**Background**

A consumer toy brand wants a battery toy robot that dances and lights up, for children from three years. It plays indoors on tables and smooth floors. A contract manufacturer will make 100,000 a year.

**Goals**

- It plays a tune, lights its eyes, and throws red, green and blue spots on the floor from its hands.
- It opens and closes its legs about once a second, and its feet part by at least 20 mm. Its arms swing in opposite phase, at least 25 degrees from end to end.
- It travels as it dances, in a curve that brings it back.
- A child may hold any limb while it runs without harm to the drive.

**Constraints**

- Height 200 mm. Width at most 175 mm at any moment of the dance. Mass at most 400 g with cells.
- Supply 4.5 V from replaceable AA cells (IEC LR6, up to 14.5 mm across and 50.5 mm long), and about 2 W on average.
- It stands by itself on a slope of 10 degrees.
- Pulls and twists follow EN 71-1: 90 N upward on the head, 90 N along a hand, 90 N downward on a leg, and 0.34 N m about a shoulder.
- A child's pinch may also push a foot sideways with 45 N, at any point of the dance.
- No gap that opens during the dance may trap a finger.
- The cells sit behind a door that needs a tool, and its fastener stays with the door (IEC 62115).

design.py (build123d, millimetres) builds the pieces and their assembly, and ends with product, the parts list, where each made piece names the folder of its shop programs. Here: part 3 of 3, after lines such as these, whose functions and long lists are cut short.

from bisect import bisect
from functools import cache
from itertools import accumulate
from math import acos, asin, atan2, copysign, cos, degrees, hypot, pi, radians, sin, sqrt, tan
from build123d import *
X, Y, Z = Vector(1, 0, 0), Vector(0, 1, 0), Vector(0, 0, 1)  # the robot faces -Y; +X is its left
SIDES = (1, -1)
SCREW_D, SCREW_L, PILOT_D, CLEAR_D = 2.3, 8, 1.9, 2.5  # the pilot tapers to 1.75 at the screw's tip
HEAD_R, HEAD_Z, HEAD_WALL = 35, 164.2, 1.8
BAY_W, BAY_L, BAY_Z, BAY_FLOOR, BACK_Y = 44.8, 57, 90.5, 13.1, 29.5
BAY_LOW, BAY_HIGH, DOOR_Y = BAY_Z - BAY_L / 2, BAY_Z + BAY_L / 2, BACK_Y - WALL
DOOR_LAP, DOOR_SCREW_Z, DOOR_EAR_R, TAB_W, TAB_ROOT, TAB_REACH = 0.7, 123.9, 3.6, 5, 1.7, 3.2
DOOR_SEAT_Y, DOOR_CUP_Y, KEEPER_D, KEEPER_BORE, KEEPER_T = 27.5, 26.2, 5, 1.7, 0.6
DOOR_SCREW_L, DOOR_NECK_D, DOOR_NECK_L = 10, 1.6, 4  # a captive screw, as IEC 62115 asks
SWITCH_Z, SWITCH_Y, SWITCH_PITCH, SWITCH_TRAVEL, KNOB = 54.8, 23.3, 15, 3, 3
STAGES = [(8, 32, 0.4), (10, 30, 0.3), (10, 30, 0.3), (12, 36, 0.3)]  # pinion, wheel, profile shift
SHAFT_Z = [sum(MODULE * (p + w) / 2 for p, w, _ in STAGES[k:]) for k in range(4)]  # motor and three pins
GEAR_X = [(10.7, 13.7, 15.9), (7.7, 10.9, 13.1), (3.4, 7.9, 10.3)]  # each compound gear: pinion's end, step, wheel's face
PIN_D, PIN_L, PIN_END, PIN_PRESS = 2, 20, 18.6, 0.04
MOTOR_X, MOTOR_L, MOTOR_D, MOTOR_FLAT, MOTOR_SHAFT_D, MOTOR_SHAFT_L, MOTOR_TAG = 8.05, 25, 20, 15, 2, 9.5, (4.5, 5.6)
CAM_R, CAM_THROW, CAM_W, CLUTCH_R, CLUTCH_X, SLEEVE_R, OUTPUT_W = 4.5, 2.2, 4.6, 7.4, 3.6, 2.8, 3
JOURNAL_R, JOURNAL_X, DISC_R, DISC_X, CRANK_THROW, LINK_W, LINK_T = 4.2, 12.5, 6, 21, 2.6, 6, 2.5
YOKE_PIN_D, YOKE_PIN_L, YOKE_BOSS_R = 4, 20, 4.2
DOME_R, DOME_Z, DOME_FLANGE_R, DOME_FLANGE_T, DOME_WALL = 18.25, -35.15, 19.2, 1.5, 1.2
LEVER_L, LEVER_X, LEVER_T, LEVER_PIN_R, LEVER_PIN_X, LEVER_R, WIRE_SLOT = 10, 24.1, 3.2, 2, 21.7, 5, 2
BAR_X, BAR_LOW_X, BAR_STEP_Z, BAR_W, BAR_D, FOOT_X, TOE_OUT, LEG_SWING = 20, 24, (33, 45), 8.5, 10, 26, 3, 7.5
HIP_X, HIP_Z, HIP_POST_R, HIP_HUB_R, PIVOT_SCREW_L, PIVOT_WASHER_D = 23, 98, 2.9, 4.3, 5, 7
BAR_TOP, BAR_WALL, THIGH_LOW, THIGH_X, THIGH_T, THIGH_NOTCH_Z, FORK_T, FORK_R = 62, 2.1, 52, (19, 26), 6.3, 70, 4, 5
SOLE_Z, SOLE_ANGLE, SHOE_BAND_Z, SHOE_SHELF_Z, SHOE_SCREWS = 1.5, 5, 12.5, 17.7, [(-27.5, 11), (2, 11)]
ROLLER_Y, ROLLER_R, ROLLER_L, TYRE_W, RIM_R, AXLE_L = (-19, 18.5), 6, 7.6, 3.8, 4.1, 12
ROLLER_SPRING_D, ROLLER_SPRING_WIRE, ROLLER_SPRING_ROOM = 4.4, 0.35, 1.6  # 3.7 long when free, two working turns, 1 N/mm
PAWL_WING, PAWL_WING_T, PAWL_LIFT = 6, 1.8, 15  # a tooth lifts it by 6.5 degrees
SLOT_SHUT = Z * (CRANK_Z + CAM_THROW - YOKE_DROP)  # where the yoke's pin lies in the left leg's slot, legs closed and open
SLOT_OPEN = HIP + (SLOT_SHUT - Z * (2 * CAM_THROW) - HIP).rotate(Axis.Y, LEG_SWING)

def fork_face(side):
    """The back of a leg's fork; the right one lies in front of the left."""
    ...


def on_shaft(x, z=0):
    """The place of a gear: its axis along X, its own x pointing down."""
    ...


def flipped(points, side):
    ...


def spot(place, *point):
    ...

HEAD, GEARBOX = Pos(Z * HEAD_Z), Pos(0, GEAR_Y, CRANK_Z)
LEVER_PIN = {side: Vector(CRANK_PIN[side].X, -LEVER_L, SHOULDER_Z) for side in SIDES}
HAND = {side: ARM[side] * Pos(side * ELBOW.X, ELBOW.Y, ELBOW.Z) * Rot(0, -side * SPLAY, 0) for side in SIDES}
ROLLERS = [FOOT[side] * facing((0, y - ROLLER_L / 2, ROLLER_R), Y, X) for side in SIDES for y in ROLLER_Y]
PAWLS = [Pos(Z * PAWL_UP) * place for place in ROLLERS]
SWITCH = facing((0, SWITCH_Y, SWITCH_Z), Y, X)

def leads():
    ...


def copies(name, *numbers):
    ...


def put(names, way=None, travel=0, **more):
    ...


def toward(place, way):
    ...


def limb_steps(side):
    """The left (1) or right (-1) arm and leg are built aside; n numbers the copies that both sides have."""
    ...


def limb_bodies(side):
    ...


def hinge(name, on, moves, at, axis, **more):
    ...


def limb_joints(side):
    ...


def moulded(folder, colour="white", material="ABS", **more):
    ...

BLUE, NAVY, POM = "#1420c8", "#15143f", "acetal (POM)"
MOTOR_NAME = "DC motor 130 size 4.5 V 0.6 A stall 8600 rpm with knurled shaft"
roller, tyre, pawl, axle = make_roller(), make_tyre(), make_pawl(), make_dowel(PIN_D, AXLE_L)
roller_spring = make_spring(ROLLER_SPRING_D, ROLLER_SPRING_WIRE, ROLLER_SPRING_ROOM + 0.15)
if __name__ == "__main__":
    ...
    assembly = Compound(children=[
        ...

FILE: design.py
        *[place * Pos(Z * (ROLLER_L - TYRE_W)) * tyre for place in ROLLERS],  # Tyre
        *[place * Pos(Z * (ROLLER_L - ROLLER_SPRING_ROOM)) * roller_spring for place in ROLLERS],  # Roller spring
        *[place * Pos(Z * ((ROLLER_L - AXLE_L) / 2)) * axle for place in ROLLERS],  # Axle
        *[place * pawl for place in PAWLS],  # Pawl
    ])

    product = {
        "name": "Dancing light-up toy robot",
        "yearly": 100000,
        "pieces": {
            "Torso back": moulded("torso_back"), "Torso front": moulded("torso_front"), "Battery door": moulded("battery_door"),
            "Helmet front": moulded("helmet_front"), "Helmet back": moulded("helmet_back"), "Ear": moulded("ear", BLUE),
            "Visor": moulded("visor", "#1478f0 translucent", "PC", set=True), "Dome": moulded("dome", "clear", "PC"),
            **{f"{hand} {name}": moulded(f"{hand} {name}".lower().replace(" ", "_"), colour, "PC" if name == "leg bar" else "ABS",
                                         **({"set": True} if name == "chest panel" else {}))
               for hand in ("Left", "Right")
               for name, colour in (("chest panel", BLUE), ("arm front", "white"), ("arm back", "white"), ("leg bar", NAVY), ("shoe outer", NAVY),
                                    ("shoe inner", NAVY), ("shin outer", "white"), ("shin inner", "white"))},
            "Gearbox right": moulded("gearbox_right", "#e6e2c8"), "Gearbox left": moulded("gearbox_left", "#e6e2c8"),
            **{name: moulded(name.lower().replace(" ", "_"), "white", POM)
               for name in ("Pinion", "Second gear", "Output gear", "Crank", "Shoulder lever", "Roller")},
            **{name: moulded(name.lower().replace(" ", "_"), "#e8dcb4", "PA6") for name in ("First gear", "Third gear", "Eccentric", "Arm link", "Pawl")},
            # The yoke is glass-filled, as it takes the whole pull of feet that are forced at dead centre; its window and guides are greased
            "Yoke": moulded("yoke", "#e8dcb4", "PA6-GF30"),
            "Tyre": moulded("tyre", "black", "TPE"),
            "Crankshaft": {"folder": "crankshaft", "material": "cold-heading steel C10C", "finish": "nickel steel"},
            **{f"{name} contact": {"folder": f"{name.lower()}_contact", "material": "steel DC01", "finish": "nickel steel", "set": True}
               for name in ("Plus", "Minus", "Bridge")},
            "Cell spring": {"folder": "cell_spring", "material": "spring steel", "finish": "nickel steel"},
            "Clutch spring": {"folder": "clutch_spring", "material": "stainless steel 304", "finish": "stainless steel"},
            "Roller spring": {"folder": "roller_spring", "material": "stainless steel 304", "finish": "stainless steel"},
            **{name: {"folder": name.lower().replace(" ", "_"), "material": "FR4", "finish": "green"} for name in ("Main board", "Eye board", "Hand board")},
            **{f"{name} screw": {"bought": f"TAPPING {SCREW_D}x{SCREW_L}"}
               for name in ("Torso", "Eye board", "Helmet", "Gearbox", "Arm", "Shoe", "Shin")},
            "Switch screw": {"bought": "TAPPING 2x5"},
            "Door screw": {"bought": f"captive tapping screw {SCREW_D} x {DOOR_SCREW_L}, necked to {DOOR_NECK_D}", "finish": "zinc steel", "material": "steel", "grams": 0.4,
                           "threads": [{"male": True, "d": SCREW_D, "pitch": -1, "from": [0, 0, -DOOR_NECK_L], "to": [0, 0, -DOOR_SCREW_L]}]},
            "Keeper washer": {"bought": f"nylon retaining washer {KEEPER_BORE} x {KEEPER_D} x {KEEPER_T} for captive screws", "finish": "white plastic",
                              "material": "PA6", "grams": 0.01, "flexible": True},
            **{f"{name} screw": {"bought": f"washer-head tapping screw {SCREW_D} x {PIVOT_SCREW_L}", "finish": "zinc steel", "material": "steel", "grams": 0.4,
                                 "threads": [{"male": True, "d": SCREW_D, "pitch": -1, "from": [0, 0, 0], "to": [0, 0, -PIVOT_SCREW_L]}]} for name in ("Link", "Hip")},
            "Gear pin": {"bought": f"ISO2338 {PIN_D}x{PIN_L}"}, "Axle": {"bought": f"ISO2338 {PIN_D}x{AXLE_L}"},
            "Yoke pin": {"bought": f"ISO2338 {YOKE_PIN_D}x{YOKE_PIN_L}"},
            "Cell": {"bought": "CELL AA", "grams": 23},
            "Motor case": {"bought": MOTOR_NAME, "finish": "zinc steel", "material": "steel", "grams": 16},
            "Motor shaft": {"bought": MOTOR_NAME, "finish": "steel", "material": "steel", "grams": 0.8},
            "Speaker": {"bought": "speaker 27 mm 8 ohm 0.25 W", "finish": "zinc steel", "material": "steel", "grams": 4},
            "Switch case": {"bought": "slide switch SS12F15 50 V 1 A", "finish": "zinc steel", "material": "steel", "grams": 0.8},
            "Switch knob": {"bought": "slide switch SS12F15 50 V 1 A", "finish": "black plastic", "material": "PA6", "grams": 0.1},
        },
        "bodies": {
            "torso": ["Torso back-1"], "switch": ["Switch knob-1"], "motor": ["Motor shaft-1", "Pinion-1"],
            "first gear": ["First gear-1"], "second gear": ["Second gear-1"], "third gear": ["Third gear-1"],
            # The output gear turns with the crank until the clutch slips, and then turns on the eccentric's sleeve
            "crank": ["Crankshaft-1", "Eccentric-1", "Output gear-1", "Clutch spring-1", *copies("Crank", 1, 2), *copies("Link screw", 1, 2)],
            "yoke": ["Yoke-1", "Yoke pin-1"], **limb_bodies(1), **limb_bodies(-1),
        },
        "joins": [
            ["Visor-1", "Helmet front-1", "stake"], ["Left chest panel-1", "Torso front-1", "stake"], ["Right chest panel-1", "Torso front-1", "stake"],
            ["Speaker-1", "Helmet back-1", "glue"], ["Pinion-1", "Motor shaft-1", "press"], ["Yoke pin-1", "Yoke-1", "press"],
            *([name, "Torso back-1", "stake"] for name in ("Plus contact-1", "Minus contact-1", *copies("Bridge contact", 1, 2))),
            *([name, "Crankshaft-1", "press"] for name in ("Eccentric-1", "Crank-1", "Crank-2")),
            ["Cell spring-1", "Bridge contact-2", "solder"], ["Cell spring-2", "Bridge contact-1", "solder"], ["Cell spring-3", "Minus contact-1", "solder"],
            *([f"Tyre-{k}", f"Roller-{k}", "press"] for k in range(1, 5)),
        ],
        "joints": [
            hinge("crank", "torso", "crank", on_shaft(0).position, X),
            *(hinge(name, "torso", name, on_shaft(x, z).position, X)
              for name, x, z in zip(("motor", "first gear", "second gear", "third gear"), (MOTOR_X, *(g[1] for g in GEAR_X)), SHAFT_Z)),
            {"name": "yoke", "type": "slide", "on": "torso", "moves": "yoke", "at": GEARBOX.position, "axis": Z, "range": [-2 * CAM_THROW, 0]},
            *limb_joints(1), *limb_joints(-1),
            {"name": "switch", "type": "slide", "on": "torso", "moves": "switch", "at": SWITCH.position, "axis": X, "range": [-SWITCH_TRAVEL, 0]},
        ],
        "stops": [{"joint": "switch", "at": end, "between": ["Switch knob-1", "Switch case-1"]} for end in (-SWITCH_TRAVEL, 0)]
        + [{"joint": f"pawl {k}", "at": PAWL_LIFT, "between": [f"Pawl-{k}", "Left shoe outer-1" if k < 3 else "Right shoe inner-1"]} for k in range(1, 5)],
        "loops": [
            {"between": ["yoke", "crank"], "at": spot(GEARBOX, 0, 0, CAM_THROW), "axis": X, "type": "slot", "along": Y},
            *({"between": [f"{name} leg", "yoke"], "at": SLOT_SHUT + Y * (fork_face(side) - FORK_T / 2), "axis": Y, "type": "slot",
               "along": flipped([SLOT_OPEN - SLOT_SHUT], side)[0].normalized()} for side, name in zip(SIDES, ("left", "right"))),
            *({"between": [f"{name} link", f"{name} arm"], "at": LEVER_PIN[side], "axis": X} for side, name in zip(SIDES, ("left", "right"))),
        ],
        "couples": [{"follows": follows, "drive": drive, "ratio": -wheel / pinion, "between": pair} for (pinion, wheel, _), follows, drive, pair in zip(
            STAGES[::-1], ("third gear", "second gear", "first gear", "motor"), ("crank", "third gear", "second gear", "first gear"),
            (["Third gear-1", "Output gear-1"], ["Second gear-1", "Third gear-1"], ["First gear-1", "Second gear-1"], ["Pinion-1", "First gear-1"]))],
        "followers": [{"joint": f"pawl {k}", "between": [f"Pawl-{k}", f"Roller-{k}"], "toward": -1} for k in range(1, 5)],
        # 0.5 mN m at 7000 rpm, through 108:1 at 65 %; the greased clutch slips at the peak, well under the 0.17 N m at which the motor stalls on 4 V
        "drives": [{"joint": "crank", "by": ["Motor case-1", "Motor shaft-1"], "rated": 0.035, "peak": 0.1, "speed": 390, "brake": False}],
        # One rail: 4.5 V from three AA cells, 0.45 A running, 0.95 A at most in a stall.
        # Plus goes by the switch, the only stop, to J1, the fuse F1 and Q5, which blocks when the cells are reversed.
        # J2 right hand and J6 left hand: three lamps each, 50 mA, switched by Q3 and Q4. J3 motor: 0.3 A, 0.6 A stalled, switched by Q1.
        # J4 head: the speaker, pulses of 0.24 A, switched by Q2, and the eyes, two lamps, 15 mA, from an output of U1. Wires are 28 AWG; the plugs bear 1 A.
        # Only the hands share a plug, JST SH of 2 ways; the motor's has 3 ways, the head's 4, and the cells' is a JST GH, too high for any other socket.
        "cables": leads(),

        "order": [
            {"group": "helmet back", "steps": [put("Helmet back-1"), put("Speaker-1", -Y, 40)]},
            {"group": "head", "steps": [put("Helmet front-1"), put("Visor-1", -Y, 25), put("Eye board-1", Y, 25), put("Eye board screw-1", Y, 30),
                                        put(copies("Ear", 1, 2), Y, 20), put("@helmet back", Y, 25), put(copies("Helmet screw", 1, 2, 3), Y, 45)]},
            *limb_steps(1), *limb_steps(-1),
            {"group": "motor", "steps": [put(["Motor case-1", "Motor shaft-1"]), put("Pinion-1", X, 8)]},
            {"group": "crankshaft", "steps": [put("Crankshaft-1"), put("Eccentric-1", X, 25), put("Output gear-1", X, 20), put("Clutch spring-1", X, 15)]},
            {"group": "yoke", "steps": [put("Yoke-1"), put("Yoke pin-1", Y, 22)]},
            {"group": "drive", "steps": [
                put("Gearbox right-1"), put("@motor", X, 40), put(copies("Gear pin", 1, 2, 3), X, 20), put("@yoke", X, 30), put("@crankshaft", X, 40),
                put("Third gear-1", X, 20), put("Second gear-1", X, 20), put("First gear-1", X, 20), put("Gearbox left-1", X, 25),
                put(copies("Gearbox screw", 1, 2, 3), -X, 30), put("Main board-1", path=[(0, 0, 15.5), (0, -15, 0)]), put("Crank-1", X, 10), put("Crank-2", -X, 10),
                put("Arm link-1", X, 6), put("Arm link-2", -X, 6), put("Link screw-1", X, 8), put("Link screw-2", -X, 8)]},
            {"group": "lower bridge", "steps": [put("Bridge contact-1"), put("Cell spring-2", Z, 5)]},
            {"group": "upper bridge", "steps": [put("Bridge contact-2"), put("Cell spring-1", -Z, 5)]},
            {"group": "minus contact", "steps": [put("Minus contact-1"), put("Cell spring-3", -Z, 5)]},
            {"group": "chest", "steps": [put("Torso front-1"), put(["Left chest panel-1", "Right chest panel-1"], -Y, 20)]},
            put("Torso back-1"), put(["Switch case-1", "Switch knob-1"], -Y, 40), put(copies("Switch screw", 1, 2), -Y, 35),
            put("Plus contact-1", Y, 25), put("@lower bridge", Y, 25), put("@upper bridge", Y, 25), put("@minus contact", Y, 25),
            put("@left leg", -Y, 40), put("@right leg", -Y, 40), put(copies("Hip screw", 1, 2), -Y, 20),
            put("@drive", -Y, 60),
            # One gripper leans a link's top inward about its lower eye, while the other lays the arm in its bearings; let go, the eye goes on the pin
            *(put(f"@{name} arm", -Y, 60, aside={f"Arm link-{n}": X * (side * (LEVER_PIN_X - DISC_X - LINK_T - 0.3))})
              for n, name, side in zip((1, 2), ("left", "right"), SIDES)),
            put("@head", -Y, 70), put("@chest", -Y, 60), put(copies("Torso screw", 1, 2, 3, 4), Y, 40),
            put(copies("Cell", 1, 2, 3), Y, 20), put("Keeper washer-1", Y, 6),
            put("Battery door-1", turn={"at": (0, BACK_Y, BAY_LOW - TAB_ROOT), "axis": X, "angle": -10}, path=[(0, 0.7, 3.5), (0, 20, 0)]),
            put("Door screw-1", Y, 12),
        ],
        "rolls": {"along": X, "wheels": [[f"roller {k}", f"Tyre-{k}"] for k in range(1, 5)]},
        "show": [{"light": True, "seconds": 0.5}, {"move": {"crank": 2160, "roll": 150}, "seconds": 5.5, "steady": True}],
        "spec": {"size": [None, None, 200], "grams": 290, "volts": 4.5, "watts": 2,
                 "loads": [{"on": "Helmet back-1", "newtons": 90, "way": Z, "at": Z * (HEAD_Z + HEAD_R)},
                           {"on": "Left arm back-1", "newtons": 90, "way": toward(HAND[1], -Z), "at": spot(HAND[1], 0, 0, DOME_Z)},
                           {"on": "Left leg bar-1", "newtons": 90, "way": -Z, "at": (BAR_LOW_X, 0, SHOE_SHELF_Z)},
                           {"on": "Left leg bar-1", "newtons": 45, "way": X, "at": (BAR_LOW_X, 0, SHOE_SHELF_Z)},
                           {"joint": "left shoulder", "newton_metres": 0.34}]},
    }
